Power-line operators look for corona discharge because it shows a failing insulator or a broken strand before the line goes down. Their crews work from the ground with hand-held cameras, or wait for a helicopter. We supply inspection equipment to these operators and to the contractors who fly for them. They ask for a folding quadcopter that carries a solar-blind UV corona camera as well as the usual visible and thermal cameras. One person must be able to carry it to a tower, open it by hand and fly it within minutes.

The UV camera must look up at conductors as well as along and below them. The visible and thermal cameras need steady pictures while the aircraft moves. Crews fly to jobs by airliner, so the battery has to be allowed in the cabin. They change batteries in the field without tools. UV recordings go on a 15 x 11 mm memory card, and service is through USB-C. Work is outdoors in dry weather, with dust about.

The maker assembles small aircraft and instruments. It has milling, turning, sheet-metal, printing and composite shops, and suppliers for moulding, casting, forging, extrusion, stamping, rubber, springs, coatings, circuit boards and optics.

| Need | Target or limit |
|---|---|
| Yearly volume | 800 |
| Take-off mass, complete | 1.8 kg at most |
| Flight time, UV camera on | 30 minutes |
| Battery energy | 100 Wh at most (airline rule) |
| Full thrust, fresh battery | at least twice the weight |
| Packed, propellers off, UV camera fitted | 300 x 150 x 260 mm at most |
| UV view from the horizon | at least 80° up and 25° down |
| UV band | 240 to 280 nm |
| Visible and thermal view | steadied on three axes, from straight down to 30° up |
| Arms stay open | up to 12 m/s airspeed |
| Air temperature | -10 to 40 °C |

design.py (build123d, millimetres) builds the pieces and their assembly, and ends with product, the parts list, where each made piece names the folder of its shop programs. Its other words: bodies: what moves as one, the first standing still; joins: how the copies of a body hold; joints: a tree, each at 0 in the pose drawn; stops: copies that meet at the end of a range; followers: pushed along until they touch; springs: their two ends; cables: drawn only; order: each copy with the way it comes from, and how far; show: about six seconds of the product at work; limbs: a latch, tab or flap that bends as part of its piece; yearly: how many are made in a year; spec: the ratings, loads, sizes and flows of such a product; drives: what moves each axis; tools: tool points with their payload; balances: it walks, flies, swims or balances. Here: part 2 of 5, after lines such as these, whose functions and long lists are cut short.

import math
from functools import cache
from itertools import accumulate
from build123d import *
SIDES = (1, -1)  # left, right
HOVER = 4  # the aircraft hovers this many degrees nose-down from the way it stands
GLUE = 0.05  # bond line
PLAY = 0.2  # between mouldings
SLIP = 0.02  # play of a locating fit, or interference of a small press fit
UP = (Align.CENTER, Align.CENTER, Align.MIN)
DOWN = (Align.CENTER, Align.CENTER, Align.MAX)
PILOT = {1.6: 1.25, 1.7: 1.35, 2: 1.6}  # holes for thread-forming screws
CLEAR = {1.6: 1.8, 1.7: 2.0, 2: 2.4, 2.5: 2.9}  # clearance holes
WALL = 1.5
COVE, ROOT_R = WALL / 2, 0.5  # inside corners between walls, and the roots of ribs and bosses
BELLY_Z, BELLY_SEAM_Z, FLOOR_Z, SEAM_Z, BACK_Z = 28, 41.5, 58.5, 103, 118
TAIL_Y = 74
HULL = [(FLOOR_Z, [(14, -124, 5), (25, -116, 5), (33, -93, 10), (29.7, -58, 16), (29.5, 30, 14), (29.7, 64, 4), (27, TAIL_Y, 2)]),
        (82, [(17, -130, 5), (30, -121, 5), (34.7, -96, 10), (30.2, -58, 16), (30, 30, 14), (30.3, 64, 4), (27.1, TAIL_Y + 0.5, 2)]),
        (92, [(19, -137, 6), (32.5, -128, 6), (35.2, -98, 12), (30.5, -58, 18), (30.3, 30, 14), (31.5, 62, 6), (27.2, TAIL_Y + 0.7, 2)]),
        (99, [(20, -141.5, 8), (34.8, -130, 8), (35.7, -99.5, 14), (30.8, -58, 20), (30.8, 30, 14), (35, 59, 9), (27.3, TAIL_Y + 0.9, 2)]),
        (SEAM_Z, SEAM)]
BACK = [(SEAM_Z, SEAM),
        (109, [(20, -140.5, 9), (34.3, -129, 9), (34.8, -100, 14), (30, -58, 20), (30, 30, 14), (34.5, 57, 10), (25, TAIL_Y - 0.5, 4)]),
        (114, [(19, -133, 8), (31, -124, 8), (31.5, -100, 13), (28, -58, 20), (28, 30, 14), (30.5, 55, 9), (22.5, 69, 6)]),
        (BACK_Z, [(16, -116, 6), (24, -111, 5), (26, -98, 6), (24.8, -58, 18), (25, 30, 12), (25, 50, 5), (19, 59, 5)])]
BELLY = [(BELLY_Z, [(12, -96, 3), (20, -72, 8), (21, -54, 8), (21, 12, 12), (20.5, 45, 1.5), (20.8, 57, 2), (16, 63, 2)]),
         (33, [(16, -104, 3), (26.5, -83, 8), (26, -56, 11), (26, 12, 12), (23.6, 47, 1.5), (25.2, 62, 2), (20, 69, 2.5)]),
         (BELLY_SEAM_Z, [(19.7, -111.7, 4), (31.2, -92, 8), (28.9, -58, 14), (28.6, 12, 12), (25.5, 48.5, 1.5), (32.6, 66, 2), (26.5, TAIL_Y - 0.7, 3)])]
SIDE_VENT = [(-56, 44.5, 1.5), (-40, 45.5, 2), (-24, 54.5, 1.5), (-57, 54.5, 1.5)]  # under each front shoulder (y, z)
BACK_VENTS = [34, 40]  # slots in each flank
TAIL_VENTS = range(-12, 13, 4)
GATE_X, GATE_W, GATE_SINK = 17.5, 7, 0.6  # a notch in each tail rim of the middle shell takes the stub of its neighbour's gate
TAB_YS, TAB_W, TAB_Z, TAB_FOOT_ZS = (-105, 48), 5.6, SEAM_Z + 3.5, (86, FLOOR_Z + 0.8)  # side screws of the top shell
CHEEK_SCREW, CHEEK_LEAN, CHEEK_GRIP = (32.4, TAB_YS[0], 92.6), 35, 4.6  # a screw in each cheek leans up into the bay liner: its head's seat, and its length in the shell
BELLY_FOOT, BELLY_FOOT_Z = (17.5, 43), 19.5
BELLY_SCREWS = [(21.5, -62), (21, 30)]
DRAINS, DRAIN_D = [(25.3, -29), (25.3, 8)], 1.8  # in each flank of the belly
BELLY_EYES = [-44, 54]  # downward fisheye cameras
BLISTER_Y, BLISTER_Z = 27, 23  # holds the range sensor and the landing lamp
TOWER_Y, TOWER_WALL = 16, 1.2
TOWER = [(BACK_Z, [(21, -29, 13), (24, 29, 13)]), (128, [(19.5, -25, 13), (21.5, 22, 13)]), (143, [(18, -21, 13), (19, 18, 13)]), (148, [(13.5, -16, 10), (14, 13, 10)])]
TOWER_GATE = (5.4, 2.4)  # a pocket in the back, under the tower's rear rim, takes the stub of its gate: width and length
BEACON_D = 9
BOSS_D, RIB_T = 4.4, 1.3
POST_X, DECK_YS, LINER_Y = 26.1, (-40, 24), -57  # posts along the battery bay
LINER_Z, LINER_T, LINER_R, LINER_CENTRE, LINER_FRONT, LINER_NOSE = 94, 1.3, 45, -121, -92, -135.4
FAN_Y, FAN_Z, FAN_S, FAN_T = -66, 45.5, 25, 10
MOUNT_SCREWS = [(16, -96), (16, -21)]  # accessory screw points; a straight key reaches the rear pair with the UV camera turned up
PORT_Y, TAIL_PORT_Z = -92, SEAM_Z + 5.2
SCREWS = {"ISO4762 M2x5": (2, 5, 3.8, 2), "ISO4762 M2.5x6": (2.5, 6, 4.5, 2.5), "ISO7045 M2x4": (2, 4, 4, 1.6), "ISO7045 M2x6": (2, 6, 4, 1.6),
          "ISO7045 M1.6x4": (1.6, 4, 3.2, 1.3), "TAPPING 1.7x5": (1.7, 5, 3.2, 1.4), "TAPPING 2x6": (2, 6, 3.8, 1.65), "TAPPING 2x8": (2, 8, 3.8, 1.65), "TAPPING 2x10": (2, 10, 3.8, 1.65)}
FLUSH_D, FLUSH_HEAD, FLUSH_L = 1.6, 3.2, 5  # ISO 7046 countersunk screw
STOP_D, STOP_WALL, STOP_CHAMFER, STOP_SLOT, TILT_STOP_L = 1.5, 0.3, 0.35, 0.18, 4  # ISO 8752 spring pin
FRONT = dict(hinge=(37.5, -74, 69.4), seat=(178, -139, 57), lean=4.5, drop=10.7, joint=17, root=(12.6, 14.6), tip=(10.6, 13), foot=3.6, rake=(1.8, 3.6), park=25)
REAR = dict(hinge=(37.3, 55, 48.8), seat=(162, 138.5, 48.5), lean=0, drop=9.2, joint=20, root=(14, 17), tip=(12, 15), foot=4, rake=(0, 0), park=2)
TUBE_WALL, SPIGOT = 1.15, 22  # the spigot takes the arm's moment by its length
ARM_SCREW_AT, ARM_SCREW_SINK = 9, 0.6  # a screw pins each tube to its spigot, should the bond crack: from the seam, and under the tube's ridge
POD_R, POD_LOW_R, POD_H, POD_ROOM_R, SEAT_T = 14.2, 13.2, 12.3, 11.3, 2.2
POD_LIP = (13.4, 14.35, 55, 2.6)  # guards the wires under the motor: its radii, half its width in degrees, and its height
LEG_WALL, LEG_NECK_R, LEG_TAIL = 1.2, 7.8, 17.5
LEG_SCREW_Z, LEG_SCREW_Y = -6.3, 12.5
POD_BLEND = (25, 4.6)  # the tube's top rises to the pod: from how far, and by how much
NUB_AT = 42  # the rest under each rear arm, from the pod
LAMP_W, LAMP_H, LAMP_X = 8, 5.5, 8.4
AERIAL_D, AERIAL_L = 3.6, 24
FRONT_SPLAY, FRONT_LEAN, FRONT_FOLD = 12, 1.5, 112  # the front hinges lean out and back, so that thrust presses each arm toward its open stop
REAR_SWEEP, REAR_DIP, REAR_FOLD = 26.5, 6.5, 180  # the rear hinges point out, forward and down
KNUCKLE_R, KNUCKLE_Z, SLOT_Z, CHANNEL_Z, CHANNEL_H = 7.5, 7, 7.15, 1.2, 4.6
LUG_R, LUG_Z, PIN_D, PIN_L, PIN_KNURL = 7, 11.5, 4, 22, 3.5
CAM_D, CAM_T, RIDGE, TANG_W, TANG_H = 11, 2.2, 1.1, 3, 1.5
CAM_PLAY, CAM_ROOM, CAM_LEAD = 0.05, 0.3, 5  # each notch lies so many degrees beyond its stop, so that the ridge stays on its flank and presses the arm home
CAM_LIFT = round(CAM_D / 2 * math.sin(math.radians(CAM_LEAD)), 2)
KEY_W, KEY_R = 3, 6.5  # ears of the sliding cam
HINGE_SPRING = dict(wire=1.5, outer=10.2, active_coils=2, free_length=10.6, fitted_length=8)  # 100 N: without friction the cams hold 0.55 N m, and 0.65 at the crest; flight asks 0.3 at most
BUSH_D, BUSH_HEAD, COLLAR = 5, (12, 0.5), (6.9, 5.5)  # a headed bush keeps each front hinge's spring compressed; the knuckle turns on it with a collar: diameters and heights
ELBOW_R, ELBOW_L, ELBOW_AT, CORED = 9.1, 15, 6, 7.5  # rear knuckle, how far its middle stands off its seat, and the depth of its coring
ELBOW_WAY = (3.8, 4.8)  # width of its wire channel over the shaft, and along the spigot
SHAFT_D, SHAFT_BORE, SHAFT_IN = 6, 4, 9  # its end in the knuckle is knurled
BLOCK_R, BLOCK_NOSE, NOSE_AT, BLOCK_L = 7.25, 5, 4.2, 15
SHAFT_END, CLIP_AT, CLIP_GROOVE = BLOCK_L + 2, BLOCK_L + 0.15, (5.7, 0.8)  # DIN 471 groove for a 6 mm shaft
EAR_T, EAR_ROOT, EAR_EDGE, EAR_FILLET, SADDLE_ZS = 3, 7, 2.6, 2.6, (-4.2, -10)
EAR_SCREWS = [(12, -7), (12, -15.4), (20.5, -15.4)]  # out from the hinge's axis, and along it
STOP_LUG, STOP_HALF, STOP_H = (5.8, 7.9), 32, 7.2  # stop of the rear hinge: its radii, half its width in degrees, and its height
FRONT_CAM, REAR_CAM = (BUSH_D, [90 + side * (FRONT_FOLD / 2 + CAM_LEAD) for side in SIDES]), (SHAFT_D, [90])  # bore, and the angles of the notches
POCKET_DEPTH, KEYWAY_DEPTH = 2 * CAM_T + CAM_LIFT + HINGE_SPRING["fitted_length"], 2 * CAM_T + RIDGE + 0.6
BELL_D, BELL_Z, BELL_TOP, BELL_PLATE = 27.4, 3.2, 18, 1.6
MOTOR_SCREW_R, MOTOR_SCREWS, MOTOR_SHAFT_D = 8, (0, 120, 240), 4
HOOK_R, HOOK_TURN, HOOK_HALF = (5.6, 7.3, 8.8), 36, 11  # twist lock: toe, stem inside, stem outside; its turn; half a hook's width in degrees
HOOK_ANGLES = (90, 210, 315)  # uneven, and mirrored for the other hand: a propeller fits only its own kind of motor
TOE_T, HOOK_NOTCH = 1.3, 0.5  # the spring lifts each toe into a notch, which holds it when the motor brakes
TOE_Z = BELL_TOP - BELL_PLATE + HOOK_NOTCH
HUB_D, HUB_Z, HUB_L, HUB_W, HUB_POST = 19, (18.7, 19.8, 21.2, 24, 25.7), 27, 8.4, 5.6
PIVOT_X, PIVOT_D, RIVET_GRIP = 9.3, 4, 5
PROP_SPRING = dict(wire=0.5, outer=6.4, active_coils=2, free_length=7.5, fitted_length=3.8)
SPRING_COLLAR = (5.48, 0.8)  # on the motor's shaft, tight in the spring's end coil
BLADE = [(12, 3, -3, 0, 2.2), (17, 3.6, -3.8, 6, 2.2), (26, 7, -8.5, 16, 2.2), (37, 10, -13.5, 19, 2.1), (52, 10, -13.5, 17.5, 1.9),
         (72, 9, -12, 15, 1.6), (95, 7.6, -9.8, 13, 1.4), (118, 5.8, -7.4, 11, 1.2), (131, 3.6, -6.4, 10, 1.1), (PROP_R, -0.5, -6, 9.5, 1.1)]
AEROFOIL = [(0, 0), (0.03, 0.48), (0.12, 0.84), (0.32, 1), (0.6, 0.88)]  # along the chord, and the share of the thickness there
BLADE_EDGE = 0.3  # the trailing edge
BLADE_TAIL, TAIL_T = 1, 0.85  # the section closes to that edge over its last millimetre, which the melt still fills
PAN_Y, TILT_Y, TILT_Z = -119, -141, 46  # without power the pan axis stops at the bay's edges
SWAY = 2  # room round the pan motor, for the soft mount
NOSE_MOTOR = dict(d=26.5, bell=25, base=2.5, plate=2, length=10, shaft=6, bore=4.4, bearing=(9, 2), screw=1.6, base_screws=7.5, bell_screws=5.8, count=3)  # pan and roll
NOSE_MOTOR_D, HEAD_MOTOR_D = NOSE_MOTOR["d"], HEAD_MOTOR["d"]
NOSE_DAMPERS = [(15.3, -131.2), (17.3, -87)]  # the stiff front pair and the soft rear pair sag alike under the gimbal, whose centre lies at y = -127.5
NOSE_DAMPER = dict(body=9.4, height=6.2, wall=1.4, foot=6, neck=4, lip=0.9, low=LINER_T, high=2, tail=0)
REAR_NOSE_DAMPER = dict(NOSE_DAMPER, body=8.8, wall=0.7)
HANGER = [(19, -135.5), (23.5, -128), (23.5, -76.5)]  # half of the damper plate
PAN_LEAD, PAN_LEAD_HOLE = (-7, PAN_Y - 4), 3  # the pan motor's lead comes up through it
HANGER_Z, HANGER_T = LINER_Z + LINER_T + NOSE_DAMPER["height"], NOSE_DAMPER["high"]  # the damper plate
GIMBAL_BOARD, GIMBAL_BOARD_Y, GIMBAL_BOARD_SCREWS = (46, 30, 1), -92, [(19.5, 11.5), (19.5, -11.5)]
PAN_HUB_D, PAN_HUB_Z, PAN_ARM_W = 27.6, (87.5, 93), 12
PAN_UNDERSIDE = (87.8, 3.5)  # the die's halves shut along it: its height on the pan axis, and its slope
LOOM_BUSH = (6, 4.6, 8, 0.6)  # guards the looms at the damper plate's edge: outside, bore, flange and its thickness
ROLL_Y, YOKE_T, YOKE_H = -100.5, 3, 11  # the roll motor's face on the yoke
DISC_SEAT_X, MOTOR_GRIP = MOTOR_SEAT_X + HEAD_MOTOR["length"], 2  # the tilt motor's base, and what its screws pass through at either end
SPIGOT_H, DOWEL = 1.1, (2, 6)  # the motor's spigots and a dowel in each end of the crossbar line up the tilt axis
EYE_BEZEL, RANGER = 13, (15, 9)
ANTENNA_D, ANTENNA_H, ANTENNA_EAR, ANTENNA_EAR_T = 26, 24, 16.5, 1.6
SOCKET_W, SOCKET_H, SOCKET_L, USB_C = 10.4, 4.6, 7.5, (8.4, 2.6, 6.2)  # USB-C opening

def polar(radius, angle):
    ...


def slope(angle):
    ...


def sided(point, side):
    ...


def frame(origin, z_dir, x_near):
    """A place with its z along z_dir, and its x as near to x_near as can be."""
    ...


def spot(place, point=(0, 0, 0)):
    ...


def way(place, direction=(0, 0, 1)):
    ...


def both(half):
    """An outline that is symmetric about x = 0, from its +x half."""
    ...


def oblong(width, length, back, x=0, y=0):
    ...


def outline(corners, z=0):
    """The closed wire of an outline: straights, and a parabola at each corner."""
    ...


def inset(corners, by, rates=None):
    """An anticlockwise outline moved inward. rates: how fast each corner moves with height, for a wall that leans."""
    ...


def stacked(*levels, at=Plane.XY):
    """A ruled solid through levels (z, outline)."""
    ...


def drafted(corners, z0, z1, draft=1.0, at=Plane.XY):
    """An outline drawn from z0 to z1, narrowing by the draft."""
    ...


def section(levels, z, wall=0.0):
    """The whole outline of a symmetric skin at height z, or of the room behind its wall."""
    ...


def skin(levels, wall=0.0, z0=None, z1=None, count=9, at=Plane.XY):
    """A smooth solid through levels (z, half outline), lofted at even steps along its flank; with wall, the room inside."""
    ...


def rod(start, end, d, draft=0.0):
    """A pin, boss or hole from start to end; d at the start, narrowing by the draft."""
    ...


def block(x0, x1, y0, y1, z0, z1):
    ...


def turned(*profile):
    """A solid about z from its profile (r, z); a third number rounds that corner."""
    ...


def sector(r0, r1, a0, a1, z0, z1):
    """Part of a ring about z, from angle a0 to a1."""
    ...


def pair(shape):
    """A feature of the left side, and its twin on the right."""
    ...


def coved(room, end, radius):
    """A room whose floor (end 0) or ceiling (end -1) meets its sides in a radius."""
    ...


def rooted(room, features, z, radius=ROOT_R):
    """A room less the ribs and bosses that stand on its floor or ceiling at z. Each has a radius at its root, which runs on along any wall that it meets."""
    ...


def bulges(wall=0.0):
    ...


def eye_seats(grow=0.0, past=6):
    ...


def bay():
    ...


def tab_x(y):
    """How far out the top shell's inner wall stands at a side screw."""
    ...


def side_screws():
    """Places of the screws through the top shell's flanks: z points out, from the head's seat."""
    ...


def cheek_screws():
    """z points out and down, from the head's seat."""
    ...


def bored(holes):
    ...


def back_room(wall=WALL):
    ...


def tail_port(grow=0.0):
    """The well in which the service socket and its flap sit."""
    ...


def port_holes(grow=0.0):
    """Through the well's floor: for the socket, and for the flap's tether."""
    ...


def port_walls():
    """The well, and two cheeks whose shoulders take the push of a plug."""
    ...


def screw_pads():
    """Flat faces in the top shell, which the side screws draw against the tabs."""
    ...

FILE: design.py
def make_top_shell():
    with BuildPart() as shell:
        add(skin(BACK))
        add(bulges())
        add(block(-60, 60, -170, 90, SEAM_Z - 20, SEAM_Z), mode=Mode.SUBTRACT)
        add(back_room(), mode=Mode.SUBTRACT)
        add(screw_pads())
        for x, y in MOUNT_SCREWS:
            add(pair(rod((x, y, BACK_Z - 0.5), (x, y, BACK_Z - 6.5), 7, 1)))
            add(pair(rod((x, y, BACK_Z), (x, y, BACK_Z - 5.3), 3.48, 0.6)), mode=Mode.SUBTRACT)  # for an M2.5 heat-set insert, whose knurl melts into the wall and isn't drawn
        add(drafted(oblong(SOCKET_W + 2.6, SOCKET_H + 2.6, 2, 0, PORT_Y), BACK_Z - 0.5, BACK_Z - 4.5, 0))  # collar of the accessory port
        add(drafted(oblong(SOCKET_W + 2 * GLUE, SOCKET_H + 2 * GLUE, 1, 0, PORT_Y), BACK_Z + 1, BACK_Z - 6, 0), mode=Mode.SUBTRACT)
        add(drafted(oblong(9, 6, 2, 0, TOWER_Y - ANTENNA_D / 2 - 5), BACK_Z + 1, BACK_Z - 3, 0), mode=Mode.SUBTRACT)  # antenna lead
        for x in (-ANTENNA_EAR, ANTENNA_EAR):
            add(rod((x, TOWER_Y, BACK_Z - 0.5), (x, TOWER_Y, BACK_Z - 6), BOSS_D, 1))
            add(rod((x, TOWER_Y, BACK_Z), (x, TOWER_Y, BACK_Z - 5), PILOT[2]), mode=Mode.SUBTRACT)
        add(drafted(oblong(*TOWER_GATE, 0.6, 0, TOWER_Y + TOWER[0][1][1][1] + 0.3 - TOWER_GATE[1] / 2), BACK_Z + 1, BACK_Z - GATE_SINK, 3), mode=Mode.SUBTRACT)
        add(port_walls())
        for y in BACK_VENTS:
            add(pair(drafted([(y - 3, SEAM_Z + 5, 0.8), (y - 0.5, SEAM_Z + 5, 0.8), (y + 2, SEAM_Z + 11, 0.8), (y - 0.5, SEAM_Z + 11, 0.8)], 24, 40, -1, at=Plane.YZ)), mode=Mode.SUBTRACT)
        add([tail_port(), *port_holes(), *eye_seats()], mode=Mode.SUBTRACT)
        add([place * turned((0, -2), (CLEAR[1.7] / 2, -2), (CLEAR[1.7] / 2, 0), (1.8, 0), (1.8, 4), (0, 4)) for place in side_screws()], mode=Mode.SUBTRACT)
    return shell.part


@cache
def belly_room(wall=WALL):
    return skin(BELLY, wall, BELLY_Z + wall, BELLY_SEAM_Z + 1, count=6)


def belly_dents(wall=WALL):
    """The hollows of the blister and of the two feet."""
    blister = turned((0, BLISTER_Z + wall), (10 - wall / 3, BLISTER_Z + wall, 3), (15.5 - wall / 3, BELLY_Z + wall + 0.5), (0, BELLY_Z + wall + 0.5)).translate((0, BLISTER_Y, 0))
    return [blister, *pair(rod((*BELLY_FOOT, BELLY_Z + wall + 0.5), (*BELLY_FOOT, BELLY_FOOT_Z + wall + 2), 8.2 - 2 * wall, 13))]


def make_bottom_shell():
    with BuildPart() as shell:
        add(skin(BELLY, count=6))
        add(turned((0, BLISTER_Z), (10, BLISTER_Z, 4), (16.5, BELLY_Z + 0.5), (0, BELLY_Z + 0.5)).translate((0, BLISTER_Y, 0)))
        fillet(shell.edges(Select.NEW), WALL)
        add(pair(turned((0, BELLY_FOOT_Z), (2, BELLY_FOOT_Z, 1), (4.6, BELLY_Z + 2), (0, BELLY_Z + 2)).translate((*BELLY_FOOT, 0))))
        wells = [rod((x, y, BELLY_Z + 0.2), (x, y, BELLY_SEAM_Z), 7.2, 1) for x, y in mirrored(BELLY_SCREWS)]
        add(rooted(coved(belly_room(), 0, WALL), wells, BELLY_Z + WALL).fuse(*belly_dents()), mode=Mode.SUBTRACT)
        for x, y in mirrored(BELLY_SCREWS):
            well = coved(rod((x, y, BELLY_Z - 1), (x, y, BELLY_SEAM_Z - WALL), 4.7, 1), -1, 0.2)
            add([well, rod((x, y, BELLY_Z), (x, y, BELLY_SEAM_Z + 1), CLEAR[2])], mode=Mode.SUBTRACT)
        for y in BELLY_EYES:
            add(rod((0, y, BELLY_Z - 1), (0, y, BELLY_Z + 3), EYE_BEZEL + 2 * GLUE), mode=Mode.SUBTRACT)
        add(drafted(oblong(RANGER[0] + 2 * GLUE, RANGER[1] + 2 * GLUE, 3, 0, BLISTER_Y), BLISTER_Z - 1, BLISTER_Z + 3, 0), mode=Mode.SUBTRACT)
        add([rod((x, y, BELLY_Z - 1), (x, y, BELLY_SEAM_Z - 5), DRAIN_D) for x, y in mirrored(DRAINS)], mode=Mode.SUBTRACT)
        for x in TAIL_VENTS:
            add(drafted(oblong(2.2, 7, 1, x, TAIL_Y - 7), BELLY_Z - 1, BELLY_SEAM_Z - 1, 1), mode=Mode.SUBTRACT)
        add(bay(), mode=Mode.SUBTRACT)
    return shell.part


def mesh_place(side):
    """On the skirt's inner face behind a side vent, z inward."""
    (x0, y0, _), (x1, y1, _) = inset(section(BELLY, BELLY_SEAM_Z), WALL)[2:4]
    y, z = (SIDE_VENT[2][0] + SIDE_VENT[3][0]) / 2, (SIDE_VENT[0][1] + SIDE_VENT[3][1]) / 2
    x = x0 + (x1 - x0) * (y - y0) / (y1 - y0) - (z - BELLY_SEAM_Z + 1) * slope(0.6) - GLUE
    return frame((side * x, y, z), (-side, (x1 - x0) / (y1 - y0), -slope(0.6)), (0, 1, 0))


def tower_room(wall=TOWER_WALL):
    return skin(TOWER, wall, BACK_Z - 1, TOWER[-1][0] - wall, count=7)


def make_tower():
    with BuildPart() as tower:
        add(skin(TOWER, count=7))
        add(tower_room(), mode=Mode.SUBTRACT)
        add(rod((0, 0, TOWER[-1][0] - 3), (0, 0, TOWER[-1][0] + 1), BEACON_D + 2 * GLUE), mode=Mode.SUBTRACT)
    return tower.part


def liner_hollow(wall=0.0):
    """The bay that the liner closes; with wall, the liner's far side."""
    r, top = LINER_R + wall, LINER_Z + wall
    return turned((0, 20), (r + 0.6, 20), (r + 0.2, FLOOR_Z), (r - 0.3, top) if wall else (r - 0.3, top, COVE), (0, top)).translate((0, LINER_CENTRE, 0))


def liner_ear():
    """The left one, which is screwed to a post; a radius joins its underside to the liner's back."""
    r, plan = LINER_R + LINER_T, [(12, -80, 1), (28, -90, 1), (POST_X + 2.2, LINER_Y + 3, 2), (POST_X - 2.4, LINER_Y + 3, 2), (POST_X - 2.4, LINER_Y - 7, 3)]
    top = LINER_Z + LINER_T
    flange = turned((r - 0.6, LINER_Z - 1), (r - 0.3, LINER_Z - 1), (r - 0.3, LINER_Z, COVE), (2 * r, LINER_Z), (2 * r, top), (r - 0.6, top)).translate((0, LINER_CENTRE, 0))
    return drafted(plan, LINER_Z - 2, top + 1, 0) & flange


def liner_slots():
    return [drafted(oblong(3.2, 20, 1, x, FAN_Z), -LINER_CENTRE - LINER_R - 4, -LINER_CENTRE - LINER_R + 8, 0, at=Plane.XZ) for x in range(-10, 11, 5)]


def cheek_lug():
    """On the liner, against the left screw tab, for the cheek's screw."""
    face = tab_x(TAB_YS[0]) - 4.5
    return drafted(oblong(5.4, 5, 0.8, face - 2.7, TAB_YS[0]), LINER_Z - 0.9, LINER_Z + 6.2, 0.6)


def make_bay_liner(drilled=True):
    with BuildPart() as liner:
        add(liner_hollow(LINER_T))
        add(liner_hollow(), mode=Mode.SUBTRACT)
        add(skin(HULL, WALL + PLAY, FLOOR_Z + 2.5, LINER_Z + 3).fuse(stacked((BELLY_Z + 3.5, oblong(38, 40, 1, 0, -85)), (BELLY_SEAM_Z, oblong(52, 40, 1, 0, -85)), (FLOOR_Z + 4, oblong(52.4, 40, 1, 0, -85)))), mode=Mode.INTERSECT)
        add([block(-40, 40, -170, LINER_FRONT, 0, LINER_Z - 0.01), block(-40, 40, -170, LINER_NOSE, 0, SEAM_Z)], mode=Mode.SUBTRACT)
        add(pair(liner_ear()))
        with BuildSketch(Plane.XY.offset(LINER_Z - 1)):
            with Locations((0, PAN_Y)):
                Circle(NOSE_MOTOR_D / 2 + SWAY)
                Rectangle(NOSE_MOTOR_D / 2 + SWAY, NOSE_MOTOR_D, align=(Align.CENTER, Align.MAX))  # in front the shell closes the motor's hole
            with Locations(*((side * x, y) for x, y in NOSE_DAMPERS for side in SIDES)):
                Circle(NOSE_DAMPER["foot"] / 2)
            with Locations(*((side * POST_X, LINER_Y) for side in SIDES)):
                Circle(CLEAR[2] / 2)
        extrude(amount=4, mode=Mode.SUBTRACT)
        add([*liner_slots(), *pair(block(tab_x(TAB_YS[0]) - 4.8, 40, TAB_YS[0] - TAB_W / 2 - 0.5, TAB_YS[0] + TAB_W / 2 + 0.5, LINER_Z - 1, LINER_Z + 3))], mode=Mode.SUBTRACT)
        add(pair(cheek_lug()))
        if drilled:
            add(plain_holes(cheek_screws(), PILOT[2], CHEEK_GRIP + 9), mode=Mode.SUBTRACT)
    return liner.part


# ---------------------------------------------------------------- Standard parts

@cache
def make_screw(name):
    d, length, head, height = SCREWS[name]
    tip = (0.1 * d, 0.8 * d) if name.startswith("TAPPING") else (0.38 * d, 0.12 * d)
    with BuildPart() as screw:
        add(turned((0, -length), (tip[0], -length), (d / 2, tip[1] - length), (d / 2, 0), (head / 2, 0), (head / 2, height, 0.15 * height if "4762" in name else 0.5 * height), (0, height)))
        with BuildSketch(Plane.XY.offset(height)):
            if "4762" in name:
                RegularPolygon(0.4 * d, 6, major_radius=False)
            else:
                Rectangle(0.55 * head, 0.22 * d)
                Rectangle(0.22 * d, 0.55 * head)
        extrude(amount=-0.55 * height, mode=Mode.SUBTRACT)
    return screw.part


def make_flush_screw():
    with BuildPart() as screw:
        add(turned((0, -FLUSH_L), (0.6, -FLUSH_L), (FLUSH_D / 2, 0.2 - FLUSH_L), (FLUSH_D / 2, (FLUSH_D - FLUSH_HEAD) / 2), (FLUSH_HEAD / 2, 0), (0, 0)))
        with BuildSketch():
            Rectangle(1.6, 0.35)
            Rectangle(0.35, 1.6)
        extrude(amount=-0.6, mode=Mode.SUBTRACT)
    return screw.part


def countersink(place, depth=3):
    """The hole that takes a countersunk screw flush; place's z points out of the face."""
    return place * turned((0, -depth), (CLEAR[1.6] / 2, -depth), (CLEAR[1.6] / 2, (CLEAR[1.6] - FLUSH_HEAD) / 2), (FLUSH_HEAD / 2 + 1, 1), (0, 1))


def ring(outer, bore, z0, z1):
    with BuildPart() as part:
        with BuildSketch(Plane.XY.offset(z0)):
            Circle(outer / 2)
            if bore:
                Circle(bore / 2, mode=Mode.SUBTRACT)
        extrude(amount=z1 - z0)
    return part.part


def coil(spring):
    return ring(spring["outer"], spring["outer"] - 2 * spring["wire"], 0, spring["fitted_length"])


def make_dowel(d, length):
    return turned((0, 0), (0.4 * d, 0), (d / 2, 0.1 * d), (d / 2, length - 0.1 * d), (0.4 * d, length), (0, length))


def make_spring_pin(length):
    """ISO 8752, as it sits in its hole."""
    with BuildPart() as pin:
        with Locations((0, 0, -length / 2)):
            Cylinder(STOP_D / 2, length)
            chamfer(pin.edges().filter_by(GeomType.CIRCLE), STOP_CHAMFER, 0.5 * STOP_WALL)
            Cylinder(STOP_D / 2 - STOP_WALL, length, mode=Mode.SUBTRACT)
        with Locations((0, -STOP_D / 2, -length / 2)):
            Box(STOP_SLOT, STOP_D, length, mode=Mode.SUBTRACT)
    return pin.part


def make_rivet():
    with BuildPart() as rivet:
        with BuildSketch(Plane.XZ):
            with BuildLine():
                Polyline((1.75, 0), (1, 0), (1, -RIVET_GRIP), (1.75, -RIVET_GRIP))
                RadiusArc((1.75, -RIVET_GRIP), (0, -RIVET_GRIP - 1.2), 1.88)
                Line((0, -RIVET_GRIP - 1.2), (0, 1.2))
                RadiusArc((0, 1.2), (1.75, 0), 1.88)
            make_face()
        revolve(axis=Axis.Z)
    return rivet.part


def make_circlip():
    """DIN 471, for a 6 mm shaft."""
    with BuildPart() as clip:
        with BuildSketch():
            with Locations((0, 0.26)):
                Circle(3.9)
            with Locations((-1.95, -3.5), (1.95, -3.5)):
                RectangleRounded(2.4, 3.4, 0.6)
            Circle(2.85, mode=Mode.SUBTRACT)
            with Locations((0, -4)):
                Rectangle(1.5, 4, mode=Mode.SUBTRACT)
            with Locations((-1.95, -4), (1.95, -4)):
                Circle(0.6, mode=Mode.SUBTRACT)
        extrude(amount=0.7)
    return clip.part


def make_bearing_ring(inner):
    """683: 3 x 7 x 3."""
    return ring(4.3, 3, 0, 3) if inner else turned((2.2, 0.3), (2.9, 0.3), (2.9, 0), (3.5, 0), (3.5, 3), (2.9, 3), (2.9, 2.7), (2.2, 2.7))


def coils(bore, d, z0, z1):
    """A wound stator with twelve teeth."""
    with BuildPart() as stator:
        add(turned((bore / 2, z0 + 1), (bore / 2 + 0.8, z0 + 1), (bore / 2 + 0.8, z0, 0.5), (d / 2 - 0.6, z0, 0.5), (d / 2 - 0.6, z0 + 1), (d / 2, z0 + 1),
                   (d / 2, z1 - 1), (d / 2 - 0.6, z1 - 1), (d / 2 - 0.6, z1, 0.5), (bore / 2 + 0.8, z1, 0.5), (bore / 2 + 0.8, z1 - 1), (bore / 2, z1 - 1)))
        with PolarLocations(bore / 2 + 0.6 + d / 2, 12, 15):
            Box(d, 0.04 * d, 4 * z1, mode=Mode.SUBTRACT)
    return stator.part


def magnets(inner, outer, z0, z1):
    """Fourteen poles in their steel ring."""
    with BuildPart() as poles:
        add(ring(outer, inner, z0, z1))
        with PolarLocations(inner / 2, 14):
            Box((outer - inner) * 0.6, 0.04 * inner, 4 * z1, mode=Mode.SUBTRACT)
    return poles.part


def board(width, length, thickness, holes=(), radius=1.5, notches=(), hole=2.2):
    """A bare board, its underside at z = 0."""
    with BuildPart() as bare:
        with BuildSketch():
            if length:
                RectangleRounded(width, length, radius)
            else:
                Circle(width / 2)
            for x, y, w, h in notches:
                with Locations((x, y)):
                    RectangleRounded(w, h, 1, mode=Mode.SUBTRACT)
            if holes:
                with Locations(*holes):
                    Circle(hole / 2, mode=Mode.SUBTRACT)
        extrude(amount=thickness)
    return bare.part


def mirrored(points):
    return [(side * x, y) for x, y in points for side in SIDES]


# ---------------------------------------------------------------- Arms and their hinges

def rotor_axis(arm, side):
    return Vector(side * slope(arm["lean"]), slope(HOVER), 1).normalized()


def arm_place(arm, side):
    """x runs out along the tube; the origin is where it meets the rotor axis."""
    up = rotor_axis(arm, side)
    origin = sided(arm["seat"], side) - up * arm["drop"]
    out = (origin - sided(arm["hinge"], side)).normalized()
    return frame(origin, up - out * up.dot(out), out)


def seat_place(arm, side):
    return frame(sided(arm["seat"], side), rotor_axis(arm, side), way(arm_place(arm, side), (1, 0, 0)))


def arm_length(arm):
    return (spot(arm_place(arm, 1)) - Vector(arm["hinge"])).length


def front_hinge(side):
    return Pos(sided(FRONT["hinge"], side)) * Rot(-FRONT_LEAN, 0, 0) * Rot(0, side * FRONT_SPLAY, 0)


def front_stack(side):
    """z points down the hinge: from the bush's head through the spring to the cams, which lie on the lower lug."""
    return front_hinge(side) * Rot(180, 0, 0)


def front_knuckle(side):
    return frame(spot(front_hinge(side)), way(front_hinge(side)), way(arm_place(FRONT, side), (1, 0, 0)))


def rear_knuckle(side):
    """z along the hinge, outward from the knuckle's seat; x toward the arm."""
    axis = sided((*polar(1, -REAR_SWEEP), -slope(REAR_DIP)), side).normalized()
    return frame(sided(REAR["hinge"], side) - axis * ELBOW_AT, axis, way(arm_place(REAR, side), (1, 0, 0)))


def rear_block(side):
    """z along the hinge, outward from the block's face; x level and forward, along its ear."""
    axis = way(rear_knuckle(side))
    return frame(spot(rear_knuckle(side)) - axis * 0.1, axis, axis.cross(Vector(0, 0, side)))


def block_screws(side):
    place = rear_block(side)
    down = way(place, (0, 1, 0)) * -math.copysign(1, way(place, (0, 1, 0)).Z)
    return [frame(spot(place, (x, 0, z)) + down * (EAR_T / 2), down, way(place)) for x, z in EAR_SCREWS]


def tube_section(arm, x, wall=0.0):
    """The tube's outline (y, z) at x along the arm; the wall thickens toward the pod, for the long core's draft."""
    part = -x / (arm_length(arm) - arm["joint"])
    w, h = (tip + (root - tip) * part for root, tip in zip(arm["root"], arm["tip"]))
    corners = both([(0, -0.525 * h, 2.6), (w / 2, -0.37 * h, 2.8), (w / 2, 0.42 * h, 2.6), (0, 0.52 * h, 2.6)])
    return inset(corners, wall + 0.3 * (1 - part)) if wall else corners


def tube(arm, x0, x1, wall=0.0):
    return stacked(*((x, tube_section(arm, x, wall)) for x in (x0, x1)), at=Plane.YZ)


def pod_place(arm):
    """The motor's seat, in the arm's own coordinates."""
    return arm_place(arm, 1).inverse() * seat_place(arm, 1)


def pod_blend(arm):
    """The tube's top, curving up to the pod's rim."""
    reach, rise = POD_BLEND
    steps = [(-reach + k * (reach - POD_R + 2) / 3, rise * (k / 3) ** 2) for k in range(4)]
    return Solid.make_loft([Plane.YZ * outline([(y, z + lift * (z > 0), back) for y, z, back in inset(tube_section(arm, x), 0.15)], x) for x, lift in steps])


def pod_room(arm, wall=0.0):
    """The hollow under the motor's seat, with the lamp's notch."""
    pod = pod_place(arm)
    x, _, z = spot(pod, (0, 0, LEG_SCREW_Z))
    room = rod((x, 0, z - 30), (x, 0, z + 10), 2 * (POD_ROOM_R + wall) + 1, 1) - pod * block(-20, 20, -20, 20, -SEAT_T + wall, 20)
    return room.fuse(pod * block(0, 17, -LAMP_W / 2 - wall, LAMP_W / 2 + wall, -POD_H - 2, LAMP_H - POD_H + wall))


def arm_screw(arm):
    """In the arm's coordinates, z out of the tube: under a front arm, and on top of a rear one."""
    x, up = arm["joint"] + ARM_SCREW_AT - arm_length(arm), -1 if arm is FRONT else 1
    ridge = max(up * z for _, z, _ in tube_section(arm, x))
    return frame((x, 0, up * (ridge - ARM_SCREW_SINK)), (0, 0, up), (1, 0, 0))


def arm_body(arm, drilled):
    pod, start = pod_place(arm), arm["joint"] - arm_length(arm)
    with BuildPart() as body:
        add(tube(arm, start, -5))
        add(pod_blend(arm) - pod * block(-40, 20, -20, 20, -0.7, 20))
        add(pod * block(-LEG_TAIL, 20, -20, 20, -POD_H - 20, -POD_H), mode=Mode.SUBTRACT)  # the leg's tail closes this
        add(pod * turned((0, 0), (POD_R, 0, 0.6), (POD_LOW_R, -POD_H), (0, -POD_H)))
        inner, outer, half, height = POD_LIP
        add(pod * sector(inner, outer, 180 - half, 180 + half, -0.9, height))
        if arm is REAR:
            low = -arm["tip"][1] / 2
            add(stacked((low + 0.7, oblong(13, 5, 1.5, -NUB_AT)), (low - 5.3, oblong(4.5, 3.4, 1.2, -NUB_AT - 1))))
        add([tube(arm, start - 1, -4, TUBE_WALL), pod_room(arm)], mode=Mode.SUBTRACT)
        for angle, d, radius in (*((a, CLEAR[2] + 0.1, MOTOR_SCREW_R) for a in MOTOR_SCREWS), (0, 7, 0), (180, 4.4, MOTOR_SCREW_R)):
            at = spot(pod, (*polar(radius, angle), -SEAT_T / 2))
            add(rod(at - Vector(0, 0, 2), at + Vector(0, 0, 2), d), mode=Mode.SUBTRACT)  # screws, shaft end, wires
        add([pod * place * turned((0, -2.5), (CLEAR[1.7] / 2, -2.5), (CLEAR[1.7] / 2, 0), (1.8, 0), (1.8, 3), (0, 3)) for place in leg_screws()], mode=Mode.SUBTRACT)
        if drilled:
            add(countersink(arm_screw(arm)), mode=Mode.SUBTRACT)
    return body.part


def make_front_arm(drilled=True):
    return arm_body(FRONT, drilled)


def make_rear_arm(drilled=True):
    return arm_body(REAR, drilled)


def leg_screws():
    return [frame((0, side * LEG_SCREW_Y, LEG_SCREW_Z), (0, side, 0), (1, 0, 0)) for side in SIDES]


def leg_length(arm):
    """From the seat to the foot, whose rim just meets the floor."""
    seat = seat_place(arm, 1)
    up = way(seat)
    return (spot(seat, (-arm["rake"][1], 0, 0)).Z - (arm["foot"] - 0.5) * math.hypot(up.X, up.Y)) / up.Z


def shank(*rings):
    """A ruled solid through circles (z, radius, offset inward)."""
    return Solid.make_loft([Wire.make_circle(radius, Plane((-inward, 0, z))) for z, radius, inward in rings], ruled=True)


def leg_room(arm, grow=0.0):
    low, less, (neck, foot) = -leg_length(arm), LEG_WALL - grow, arm["rake"]
    rim, socket = POD_ROOM_R - 0.4 + grow, AERIAL_D / 2 + GLUE + grow
    bowl = shank((-POD_H + 1, rim, 0), (-POD_H - 0.3, rim, 0), (-POD_H - 2.4, LEG_NECK_R + 1.6 - less, 0.6 * neck), (-POD_H - 6, LEG_NECK_R - less, neck),
                 (low + 5, arm["foot"] + 0.5 - less, 0.9 * foot), (low + 4.5, socket, foot), (low + 1.5 - grow, socket, foot))
    return bowl.fuse(drafted(oblong(LEG_TAIL - 1.3 + grow, 5.4 + 2 * grow, 1, (1.3 - LEG_TAIL - grow) / 2), -POD_H + 1, -POD_H - 2.1 - grow, 3))


def leg_body(arm, drilled):
    low, (neck, foot) = -leg_length(arm), arm["rake"]
    with BuildPart() as leg:
        add(shank((-POD_H, POD_LOW_R, 0), (-POD_H - 0.9, POD_LOW_R - 0.3, 0), (-POD_H - 3.2, LEG_NECK_R + 2, 0.5 * neck), (-POD_H - 4.8, LEG_NECK_R + 0.7, 0.85 * neck), (-POD_H - 7, LEG_NECK_R - 0.1, neck),
                  (low + 0.6, arm["foot"], foot), (low, arm["foot"] - 0.5, foot)))
        add(drafted(oblong(LEG_TAIL - 0.3, arm["tip"][0] - 0.8, 1.5, (0.3 - LEG_TAIL) / 2), -POD_H, -POD_H - 4.2, 12))
        add(leg_room(arm), mode=Mode.SUBTRACT)
        for side in SIDES:  # tabs for the side screws
            add(drafted(oblong(5, 3.5, 1.4, 0, side * (POD_ROOM_R - 1.9)), -POD_H - 3.6, LEG_SCREW_Z + 2, 0.7) - block(-4, 4, side * 8.8, side * 13, -POD_H - 5, -POD_H - 2))
        if drilled:
            add([place * rod((0, 0, 0), (0, 0, -6), PILOT[1.7]) for place in leg_screws()], mode=Mode.SUBTRACT)
    return leg.part


def make_front_leg(drilled=True):
    return leg_body(FRONT, drilled)


def make_rear_leg(drilled=True):
    return leg_body(REAR, drilled)


def make_lamp_lens():
    half = LAMP_W / 2 - GLUE
    with BuildPart() as lens:
        with BuildSketch(Plane.XY.offset(-POD_H + GLUE)):
            Circle(POD_LOW_R + 0.9)
            with Locations((POD_R + LAMP_X, 0)):
                Rectangle(2 * POD_R, 2 * half, mode=Mode.INTERSECT)
            with Locations((LAMP_X, 0)):
                RectangleRounded(6, 2 * half - 2.2, 0.8, mode=Mode.SUBTRACT)  # room for the LED
        extrude(amount=LAMP_H - 2 * GLUE)
    return lens.part


def cam_pocket(top, depth):
    """A hinge's moulded pocket, open toward +z, with keyways along y for the sliding cam."""
    keys = drafted(oblong(KEY_W + CAM_ROOM - 0.1, 2 * KEY_R + CAM_ROOM, 0.4), top - KEYWAY_DEPTH, top + 1, -0.5)
    return rod((0, 0, top - depth), (0, 0, top + 1), CAM_D + CAM_ROOM - 0.1, -0.5).fuse(keys)


def along_arm(arm):
    """The left arm's place, in its knuckle's coordinates."""
    return (front_knuckle if arm is FRONT else rear_knuckle)(1).inverse() * arm_place(arm, 1)


def stub(arm, inner, shrink):
    """A knuckle's neck, which grows to the tube's section, and the spigot that is bonded and screwed into the tube."""
    length = arm_length(arm)
    joint = arm["joint"] - length
    neck = stacked((inner - length, inset(tube_section(arm, joint), shrink)), (joint - GLUE, tube_section(arm, joint)), at=Plane.YZ)
    return along_arm(arm) * neck.fuse(tube(arm, joint - 1, joint + SPIGOT, TUBE_WALL + 0.08))


def spigot_hole(arm):
    """For the arm's screw, in the left knuckle: place, diameter, depth."""
    return along_arm(arm) * arm_screw(arm), PILOT[1.6], FLUSH_L + 2


def front_channel(grow=0.0):
    """Cores the left front knuckle from behind; the wires leave it behind the pin."""
    start, end = KNUCKLE_R + 0.8, FRONT["joint"] + SPIGOT + 3
    return along_arm(FRONT) * drafted(inset(oblong(end - start, CHANNEL_H, 2, (start + end) / 2 - arm_length(FRONT), CHANNEL_Z), -grow), -12, 2.2 + grow, 2, at=Plane.XZ)


def front_pocket():
    return front_knuckle(1).inverse() * front_ridge(1) * cam_pocket(CAM_T + CAM_LIFT, POCKET_DEPTH)


def front_knuckle_body(drilled):
    floor = POCKET_DEPTH - KNUCKLE_Z
    with BuildPart() as knuckle:
        add(turned((0, -KNUCKLE_Z), (KNUCKLE_R, -KNUCKLE_Z, 0.5), (KNUCKLE_R, KNUCKLE_Z, 1), (0, KNUCKLE_Z)))
        add(stub(FRONT, 1, 1.1))
        add(front_pocket(), mode=Mode.SUBTRACT)
        add(rod((0, 0, floor), (0, 0, floor - COLLAR[1]), COLLAR[0], 0.5))
        add([rod((0, 0, KNUCKLE_Z), (0, 0, -KNUCKLE_Z), BUSH_D - 0.2, 0.5), front_channel()], mode=Mode.SUBTRACT)
        if drilled:  # the bore is reamed, to run on the bush
            add([rod((0, 0, KNUCKLE_Z), (0, 0, -KNUCKLE_Z), BUSH_D + 0.1), *bored([spigot_hole(FRONT)])], mode=Mode.SUBTRACT)
    return knuckle.part


def make_front_knuckle_left(drilled=True):
    return front_knuckle_body(drilled)


def make_front_knuckle_right(drilled=True):
    with BuildPart() as knuckle:
        add(mirror(front_knuckle_body(drilled), Plane.XZ, mode=Mode.PRIVATE))
    return knuckle.part


def stop_angle():
    """Where the block's stop lies on the left rear knuckle's seat, with the arm open."""
    at = spot(rear_knuckle(1).inverse() * rear_block(1), (NOSE_AT, 0, 0))
    return math.degrees(math.atan2(at.Y, at.X)) % 360

def wire_channel(grow=0.0):
    """Cores the left rear knuckle from below, over the shaft's end and out through the spigot; it leaves a boss for the arm's screw."""
    out, floor, (over, along) = way(along_arm(REAR), (1, 0, 0)), SHAFT_IN + 0.8, ELBOW_WAY
    rise, half, end = out.Z / out.X, along / 2 / out.X, (REAR["joint"] + SPIGOT + 5) * out.X
    corners = [(-6, floor), ((floor - ELBOW_AT + half) / rise, floor), *((end, ELBOW_AT + end * rise + side * half) for side in (-1, 1)), ((floor + over - ELBOW_AT - half) / rise, floor + over), (-6, floor + over)]
    x, _, z = spot(spigot_hole(REAR)[0])
    boss = block(-2.2 + grow, 2.2 - grow, 2.1 + grow, 9, -6, 6)
    return drafted(inset([(x, z, 1.5) for x, z in corners], -grow), 14, -4 - grow, 1, at=Plane.XZ) - frame((x, 0, z), out.cross(Vector(0, 1, 0)), out) * boss


def rear_elbow():
    return turned((0, 0), (ELBOW_R, 0), (ELBOW_R, ELBOW_L, 4), (0, ELBOW_L)).fuse(stub(REAR, 3, 0.25))


def rear_knuckle_body(drilled):
    (inner, outer), start = STOP_LUG, stop_angle()
    with BuildPart() as knuckle:
        add(rear_elbow())
        add([rod((0, 0, -1), (0, 0, SHAFT_IN), SHAFT_D - 0.12), rod((0, 0, 0), (0, 0, SHAFT_IN + 3), SHAFT_BORE + 0.4), wire_channel()], mode=Mode.SUBTRACT)
        add((block(-TANG_W / 2 - GLUE, TANG_W / 2 + GLUE, -CAM_D, CAM_D, -1, TANG_H + 0.1) & rod((0, 0, -1), (0, 0, 2), CAM_D + 1.4)).rotate(Axis.Z, start - CAM_LEAD), mode=Mode.SUBTRACT)
        add(sector(inner - PLAY, outer + PLAY, start - STOP_HALF, start + REAR_FOLD + STOP_HALF, -1, CORED), mode=Mode.SUBTRACT)  # the stop's arc
        add(sector(inner, outer - PLAY, start + REAR_FOLD + 60, start + 290, -1, CORED), mode=Mode.SUBTRACT)
        if drilled:
            add(bored([spigot_hole(REAR)]), mode=Mode.SUBTRACT)
    return knuckle.part


def make_rear_knuckle_left(drilled=True):
    return rear_knuckle_body(drilled)


def make_rear_knuckle_right(drilled=True):
    with BuildPart() as knuckle:
        add(mirror(rear_knuckle_body(drilled), Plane.XZ, mode=Mode.PRIVATE))
    return knuckle.part


def vee(angle, z, way_up):
    """A 90 degree ridge across a cam's face at z, pointing up (1) or down (-1)."""
    with BuildPart() as ridge:
        with BuildSketch(Plane.YZ.rotated((0, 0, angle))):
            Polygon((-RIDGE - 0.2, z - 0.2 * way_up), (RIDGE + 0.2, z - 0.2 * way_up), (0, z + RIDGE * way_up), align=None)
        extrude(amount=CAM_D, both=True)
    return ridge.part


def make_sliding_cam():
    """Ears along y run in the pocket's keyways; the ridge lies along x, on its face at z = 0."""
    with BuildPart() as cam:
        with BuildSketch(Plane.XY.offset(-CAM_T)):
            Circle(CAM_D / 2)
            RectangleRounded(KEY_W, 2 * KEY_R, 0.4)
            with GridLocations(KEY_W + 2.2, CAM_D + 1.1, 2, 2):
                SlotOverall(4, 2.2, rotation=90, mode=Mode.SUBTRACT)  # reliefs at the ears' roots
            Circle(SHAFT_D / 2 + 0.1, mode=Mode.SUBTRACT)
        extrude(amount=CAM_T)
        add(vee(0, 0, 1) & turned((SHAFT_D / 2 + 0.1, -1), (CAM_D / 2, -1), (CAM_D / 2, RIDGE - 0.15), (SHAFT_D / 2 + 0.1, RIDGE - 0.15)))
    return cam.part


def notched_cam(bore, notches):
    """Its notched face lies at z = 0; the tang on its back lies along x."""
    with BuildPart() as cam:
        Cylinder(CAM_D / 2, CAM_T + 0.1 + TANG_H, align=UP)
        with Locations(*((0, side * (TANG_W / 2 + CAM_D / 2), CAM_T + 0.1) for side in SIDES)):
            Box(2 * CAM_D, CAM_D, TANG_H, align=UP, mode=Mode.SUBTRACT)
        Cylinder(bore / 2, 12, mode=Mode.SUBTRACT)
        add([vee(angle, 0, 1) for angle in notches], mode=Mode.SUBTRACT)
    return cam.part


def make_front_cam():
    return notched_cam(*FRONT_CAM)


def make_rear_cam():
    return notched_cam(*REAR_CAM)


def front_ridge(side):
    """The sliding cam's place in a front knuckle, with the arm open."""
    return front_stack(side) * Pos(0, 0, KNUCKLE_Z - CAM_T - CAM_LIFT) * Rot(0, 0, 90 + side * FRONT_FOLD / 2)


def rear_ridge(side):
    return rear_block(side) * Pos(0, 0, -CAM_T - CAM_LIFT)


def make_hinge_bush():
    """z = 0 under its head, on the knuckle; its other end is pressed into the front cam."""
    (head, thick), r, bore, top = BUSH_HEAD, (BUSH_D + SLIP) / 2, (PIN_D + SLIP) / 2, 2 * KNUCKLE_Z
    with BuildPart() as bush:
        with BuildSketch(Plane.XZ):
            Polygon((bore, -thick), (head / 2, -thick), (head / 2, 0), (r, 0), (r, top - 0.3), (r - 0.2, top), (bore, top), align=None)
        revolve(axis=Axis.Z)
    return bush.part


def make_hinge_pin():
    """Its knurled end lies at z = 0, in the upper lug."""
    with BuildPart() as pin:
        add(make_dowel(PIN_D, PIN_L))
        with PolarLocations(PIN_D / 2 + 0.15, 16):
            Box(0.5, 0.5, PIN_KNURL, rotation=(0, 0, 45), align=UP, mode=Mode.SUBTRACT)
    return pin.part


def make_hinge_spring():
    return coil(HINGE_SPRING)


def block_body():
    """The rear hinge block seen along its axis: straight flanks run from its body to the nose that carries the stop."""
    angle = math.degrees(math.acos((BLOCK_R - BLOCK_NOSE) / NOSE_AT))
    (x0, y0), (x1, y1) = polar(BLOCK_R, angle), polar(BLOCK_NOSE, angle)
    with BuildSketch(mode=Mode.PRIVATE) as body:
        with BuildLine():
            ThreePointArc((x0, y0), (-BLOCK_R, 0), (x0, -y0))
            Line((x0, -y0), (NOSE_AT + x1, -y1))
            ThreePointArc((NOSE_AT + x1, -y1), (NOSE_AT + BLOCK_NOSE, 0), (NOSE_AT + x1, y1))
            Line((NOSE_AT + x1, y1), (x0, y0))
        make_face()
    return body.sketch


def make_rear_hinge_block():
    end = EAR_SCREWS[-1][1] - EAR_EDGE
    with BuildPart() as part:
        extrude(block_body(), amount=BLOCK_L, dir=(0, 0, -1))
        for x, z in EAR_SCREWS[::2]:
            with BuildSketch(Plane.XY.offset(end)) as ear:
                add(block_body())
                Rectangle(x + EAR_EDGE, EAR_T, align=(Align.MIN, Align.CENTER))
                fillet(ear.vertices().group_by(Axis.X)[-2], EAR_FILLET)
            extrude(amount=z + EAR_EDGE - end)
        add(block(-2 * BLOCK_R, EAR_ROOT, -2 * BLOCK_R, 2 * BLOCK_R, end, -BLOCK_L), mode=Mode.SUBTRACT)  # room for the circlip
        add(sector(*STOP_LUG, -STOP_HALF, STOP_HALF, 0, STOP_H))
        with BuildSketch():
            Circle((CAM_D + CAM_PLAY) / 2)
        extrude(amount=-POCKET_DEPTH, mode=Mode.SUBTRACT)
        Box(KEY_W + 0.1, 3 * BLOCK_R, KEYWAY_DEPTH, align=DOWN, mode=Mode.SUBTRACT)
        Cylinder(SHAFT_D / 2, 3 * BLOCK_L, mode=Mode.SUBTRACT)
        add([rod((x, -3, z), (x, 3, z), CLEAR[2]) for x, z in EAR_SCREWS], mode=Mode.SUBTRACT)
    return part.part


def make_rear_hinge_shaft(stock=0.0):
    """z = 0 at the knuckle's seat; stock: left on the journal, for grinding."""
    r, (root, width) = SHAFT_D / 2 - 0.02, CLIP_GROOVE
    journal, shoulder = r + stock, [(r + stock, 0), (r, stock)] if stock else []
    with BuildPart() as shaft:
        with BuildSketch(Plane.XZ):
            Polygon((SHAFT_BORE / 2, -SHAFT_END), (r - 0.3, -SHAFT_END), (journal, 0.3 + stock - SHAFT_END), (journal, -CLIP_AT - width), (root / 2, -CLIP_AT - width), (root / 2, -CLIP_AT),
                    (journal, -CLIP_AT), *shoulder, (r, SHAFT_IN - 0.3), (r - 0.3, SHAFT_IN), (SHAFT_BORE / 2, SHAFT_IN), align=None)
        revolve(axis=Axis.Z)
    return shaft.part


# ---------------------------------------------------------------- Rotors

def hub_place(arm, side, hand, heading):
    return frame(sided(arm["seat"], side), rotor_axis(arm, side), (*polar(1, heading), 0))


def make_motor_base():
    with BuildPart() as base:
        add(turned((4.5, 0), (BELL_D / 2 - 0.5, 0), (BELL_D / 2 - 0.5, 1.6), (BELL_D / 2 - 2, 2.9), (5.7, 2.9), (5.7, 14.6), (4.5, 14.6), (4.5, 10.6), (3.8, 10.6), (3.8, 4), (4.5, 4)))
        with PolarLocations(MOTOR_SCREW_R, 3):
            Cylinder(1, 8, mode=Mode.SUBTRACT)
        add([sector(6.2, 10.4, angle - 28, angle + 28, -1, 3.5) for angle in (60, 180, 300)], mode=Mode.SUBTRACT)
    return base.part


def handed(body, hand):
    """An anticlockwise rotor's piece, or its mirror image."""
    with BuildPart() as piece:
        add(body if hand > 0 else mirror(body, Plane.XZ, mode=Mode.PRIVATE))
    return piece.part


def make_motor_bell(hand):
    """Each hook goes in at the slot's leading end, so that the motor's torque turns it home."""
    (toe, inner, outer), (collar, grip) = HOOK_R, SPRING_COLLAR
    low, floor = BELL_TOP - BELL_PLATE, BELL_TOP - 2
    with BuildPart() as bell:
        add(turned((0, -1.3), (2.7, -1.3), (2.7, -0.1), (1.97, -0.1), (1.97, 14.8), (4.8, 14.8), (4.8, low), (12.9, low), (12.9, BELL_Z), (BELL_D / 2, BELL_Z), (BELL_D / 2, BELL_Z + 1.2),
                   (BELL_D / 2 - 0.25, BELL_Z + 1.5), (BELL_D / 2, BELL_Z + 1.8), (BELL_D / 2, low - 0.8), (BELL_D / 2 - 0.25, low - 0.5), (BELL_D / 2, low - 0.2), (BELL_D / 2, BELL_TOP, 0.7),
                   (3.5, BELL_TOP), (3.5, floor), (collar / 2, floor), (collar / 2, floor + grip - 0.3), (collar / 2 - 0.3, floor + grip), (MOTOR_SHAFT_D / 2, floor + grip),
                   (MOTOR_SHAFT_D / 2, HUB_Z[2] + 0.6, 0.4), (0, HUB_Z[2] + 0.6)))
        for home in HOOK_ANGLES:
            entry = home + HOOK_TURN
            add(sector(toe - 0.3, outer + 0.2, entry - HOOK_HALF - 3, entry + HOOK_HALF + 3, low - 1, BELL_TOP + 1), mode=Mode.SUBTRACT)
            add(sector(inner - 0.2, outer + 0.2, home - HOOK_HALF - 0.3, entry, low - 1, BELL_TOP + 1), mode=Mode.SUBTRACT)
            add(sector(toe - 0.3, inner, home - HOOK_HALF - 1.5, home + HOOK_HALF + 1.5, low - 1, TOE_Z), mode=Mode.SUBTRACT)
    return handed(bell.part, hand)


def hook_windows(grow=0.0):
    toe, inner, _ = HOOK_R
    return [sector(toe - 0.3 - grow, inner + grow, angle - HOOK_HALF - 3 - 8 * grow, angle + HOOK_HALF + 3 + 8 * grow, TOE_Z - grow, HUB_Z[2] + 1) for angle in HOOK_ANGLES]


def hub_body():
    toe, inner, outer = HOOK_R
    z0, z1, z2, z3, _ = HUB_Z
    low = TOE_Z - TOE_T
    with BuildPart() as hub:
        with BuildSketch(Plane.XY.offset(z0)):
            Circle(HUB_D / 2)
        extrude(amount=z1 - z0 + 0.1)
        with BuildSketch(Plane.XY.offset(z1)):
            SlotOverall(HUB_L, HUB_W)
        extrude(amount=z2 - z1)
        with BuildSketch(Plane.XY.offset(z2)):
            SlotOverall(HUB_W - 0.4, HUB_POST, rotation=90)
            with GridLocations(2 * PIVOT_X, 1, 2, 1):
                Circle(PIVOT_D / 2)
        extrude(amount=z3 - z2)
        for angle in HOOK_ANGLES:
            add(sector(inner, outer, angle - HOOK_HALF, angle + HOOK_HALF, low, z0 + 0.1).fuse(sector(toe, inner + 0.1, angle - HOOK_HALF, angle + HOOK_HALF, low, TOE_Z)))
        add(hook_windows(), mode=Mode.SUBTRACT)  # over the toes, for the mould's steel
        add([rod((0, 0, z0), (0, 0, BELL_TOP - 2 + PROP_SPRING["fitted_length"]), 6.9), rod((0, 0, z0), (0, 0, z3 - 1), MOTOR_SHAFT_D + 0.1)], mode=Mode.SUBTRACT)
        add(pair(rod((PIVOT_X, 0, z0), (PIVOT_X, 0, z3), 2.1).fuse(rod((PIVOT_X, 0, z0 - 0.01), (PIVOT_X, 0, HUB_Z[4] - 0.7 - RIVET_GRIP), 3.9))), mode=Mode.SUBTRACT)
    return hub.part


def make_hub_ccw():
    return hub_body()


def make_hub_cw():
    return handed(hub_body(), -1)


def make_hub_plate():
    with BuildPart() as plate:
        with BuildSketch(Plane.XY.offset(HUB_Z[3])):
            SlotOverall(HUB_L, HUB_W)
        extrude(amount=HUB_Z[4] - HUB_Z[3], taper=3)
        with Locations(*((side * PIVOT_X, 0, HUB_Z[4]) for side in SIDES)):
            CounterBoreHole(1.05, 2.1, 0.7)
    return plate.part


def blade_point(row, along, off=0.0):
    """A point of a blade's section: along 0 at the leading edge to 1 at the trailing, off the camber line; x from the pivot."""
    radius, lead, trail, angle, _ = row
    u = lead + (trail - lead) * along
    v = off + 0.16 * along * (1 - along) * (lead - trail) * min(angle / 10, 1)
    c, s = polar(1, angle)
    return Vector(radius - PIVOT_X, u * c - v * s, u * s + v * c)


def blade_section(row):
    """An aerofoil with a round nose and a fine trailing edge."""
    halves = [*((along, row[4] * share / 2) for along, share in AEROFOIL), (1 - BLADE_TAIL / (row[1] - row[2]), TAIL_T / 2)]
    upper, lower = ([blade_point(row, along, side * half) for along, half in halves] for side in (1, -1))
    land = [blade_point(row, 1, side * BLADE_EDGE / 2) for side in (1, -1)]
    steps = [math.sqrt(along) for along, _ in halves]
    return Wire([Edge.make_spline(upper, parameters=steps), *Wire.make_polygon([upper[-1], *land, lower[-1]], close=False).edges(), Edge.make_spline(lower, parameters=steps)])


def blade_body():
    """Turns anticlockwise; its pivot is the origin."""
    with BuildPart() as blade:
        add(Solid.make_loft([blade_section(row) for row in BLADE]))
        Cylinder(HUB_W / 2, HUB_Z[3] - HUB_Z[2] - 0.1)
        Cylinder(PIVOT_D / 2 + 0.1, 6, mode=Mode.SUBTRACT)
    return blade.part


def make_blade_ccw():
    return blade_body()


def make_blade_cw():
    return handed(blade_body(), -1)


def blade_places(rotor):
    return [hub_place(*rotor) * Rot(0, 0, angle) * Pos(PIVOT_X, 0, (HUB_Z[2] + HUB_Z[3]) / 2) for angle in (0, 180)]


# ---------------------------------------------------------------- Nose gimbal

def gimbal_motor(motor, part):
    """A direct-drive motor with a hollow shaft: the base's face is at z = 0, the bell's at its length."""
    base, length, (race, width), under = motor["base"], motor["length"], motor["bearing"], motor["length"] - motor["plate"]
    top, r = under - 0.4, motor["bell"] / 2
    gap = 0.82 * r
    if part == "windings":
        return coils(race + 1.4, 2 * gap - 0.4, base + 0.3, top)
    if part == "bearing":
        return ring(race, motor["shaft"] + 0.04, 0, width)
    with BuildPart() as body:
        if part == "base":
            add(turned((race / 2, 0), (motor["d"] / 2, 0), (motor["d"] / 2, base), (race / 2 + 0.7, base), (race / 2 + 0.7, top), (race / 2, top)))
        else:
            add(turned((motor["bore"] / 2, 0.1), (motor["shaft"] / 2, 0.1), (motor["shaft"] / 2, under), (gap, under), (gap, base + 0.3), (r, base + 0.3), (r, length, 0.3), (motor["bore"] / 2, length)))
        if "spigots" in motor:
            add(ring(motor["spigots"][0], race, -SPIGOT_H, 0) if part == "base" else ring(motor["spigots"][1], motor["bore"], length, length + SPIGOT_H))
        with Locations((0, 0, 0 if part == "base" else length)):
            with PolarLocations(motor[part + "_screws"], motor["count"], 90 if motor["count"] == 3 else 45):
                Cylinder(motor["screw"] / 2, 2 * motor["base" if part == "base" else "plate"], mode=Mode.SUBTRACT)
    return body.part


def motor_screws(motor, part, grip):
    """Where the screws' heads bear on what is `grip` thick, in the motor's coordinates; z points away from the motor."""
    count = motor["count"]
    spots = [polar(motor[part + "_screws"], (90 if count == 3 else 45) + 360 * k / count) for k in range(count)]
    return [Pos(x, y, -grip) * Rot(180, 0, 0) if part == "base" else Pos(x, y, motor["length"] + grip) for x, y in spots]


PAN_MOTOR = frame((0, PAN_Y, HANGER_Z), (0, 0, -1), (1, 0, 0))
ROLL_MOTOR = frame((0, ROLL_Y + NOSE_MOTOR["length"], TILT_Z), (0, -1, 0), (-1, 0, 0))
NOSE_TILT_MOTOR = frame((-DISC_SEAT_X, TILT_Y, TILT_Z), (1, 0, 0), (0, 0, 1))
HEAD_PLACE = frame((0, TILT_Y, TILT_Z), (0, -1, 0), (1, 0, 0))


def damper(size):
    """Its ball stands on z = 0; the foot and the neck pass through the two plates."""
    body, foot, neck, wall, height, low, lip = size["body"] / 2, size["foot"] / 2, size["neck"] / 2, size["wall"], size["height"], -size["low"], size["lip"]
    top = height + size["high"]
    tail = [(1.2, top + 1.4), (1.1, top + size["tail"], 0.4), (0, top + size["tail"])] if size["tail"] else [(neck - 0.6, top + 1.2), (0, top + 1.2)]
    hollow = [(0, height - wall), (body - wall, height - wall, 2 - wall), (body - wall, wall, 0.6), (foot - 1, wall), (foot - 1, low - 1.2)]
    return turned(*hollow, (foot + 0.2, low - 1.2), (foot + lip, low - 0.5), (foot + lip, low), (foot, low), (foot, 0), (body, 0, body - foot - 0.1), (body, height, 2), (neck, height), (neck, top), (neck + lip, top), (neck + lip, top + 0.4), *tail)


def make_nose_damper():
    return damper(NOSE_DAMPER)


def make_rear_nose_damper():
    return damper(REAR_NOSE_DAMPER)


def make_damper_plate():
    with BuildPart() as plate:
        with BuildSketch(Plane.XY.offset(HANGER_Z)) as plan:
            Polygon(*((x, y) for x, y, _ in both([(x, y, 0) for x, y in HANGER])), align=None)
            fillet(plan.vertices(), 3)
            with Locations((0, -91)):
                RectangleRounded(24, 20, 3, mode=Mode.SUBTRACT)
            with Locations(*mirrored(NOSE_DAMPERS)):
                Circle(NOSE_DAMPER["neck"] / 2, mode=Mode.SUBTRACT)
            with Locations((0, PAN_Y)):
                Circle(LOOM_BUSH[0] / 2, mode=Mode.SUBTRACT)
            with Locations(PAN_LEAD):
                Circle(PAN_LEAD_HOLE / 2, mode=Mode.SUBTRACT)
            with Locations(*(tuple(spot(PAN_MOTOR * place))[:2] for place in motor_screws(NOSE_MOTOR, "base", 0))):
                Circle(CLEAR[1.6] / 2, mode=Mode.SUBTRACT)
            with Locations(*((x, y + GIMBAL_BOARD_Y) for x, y in mirrored(GIMBAL_BOARD_SCREWS))):
                Circle(1, mode=Mode.SUBTRACT)  # tapped M2
        extrude(amount=HANGER_T)
    return plate.part


def make_loom_bush():
    outside, bore, flange, thick = LOOM_BUSH
    return turned((bore / 2, 0.2 - HANGER_T), (outside / 2 - GLUE, 0.2 - HANGER_T), (outside / 2 - GLUE, 0), (flange / 2, 0), (flange / 2, thick), (bore / 2, thick, 0.5))


def under_bridge(grow=0.0):
    """What lies under the pan arm's hub and bridge, whose underside slopes for draft."""
    (height, lean), front, back = PAN_UNDERSIDE, PAN_Y - 20, ROLL_Y + NOSE_MOTOR["length"] + 6
    high, low = (height + grow - (y - PAN_Y) * slope(lean) for y in (front, back))
    return Solid.extrude(Face(Plane.YZ * Wire.make_polygon([(front, high, -30), (front, 0, -30), (back, 0, -30), (back, low, -30)])), (60, 0, 0))


def pan_arm_holes():
    """Drilled: place, diameter, depth."""
    back = frame((0, ROLL_Y + NOSE_MOTOR["length"] + 2, TILT_Z), (0, 1, 0), (1, 0, 0))
    screws = [motor * place for motor, part in ((ROLL_MOTOR, "base"), (PAN_MOTOR, "bell")) for place in motor_screws(NOSE_MOTOR, part, 2)]
    return [*((place, CLEAR[1.6], 3) for place in screws), (back, 5, 4), (Pos(0, 0, PAN_HUB_Z[0] - 5 - TILT_Z) * back, 4, 6)]
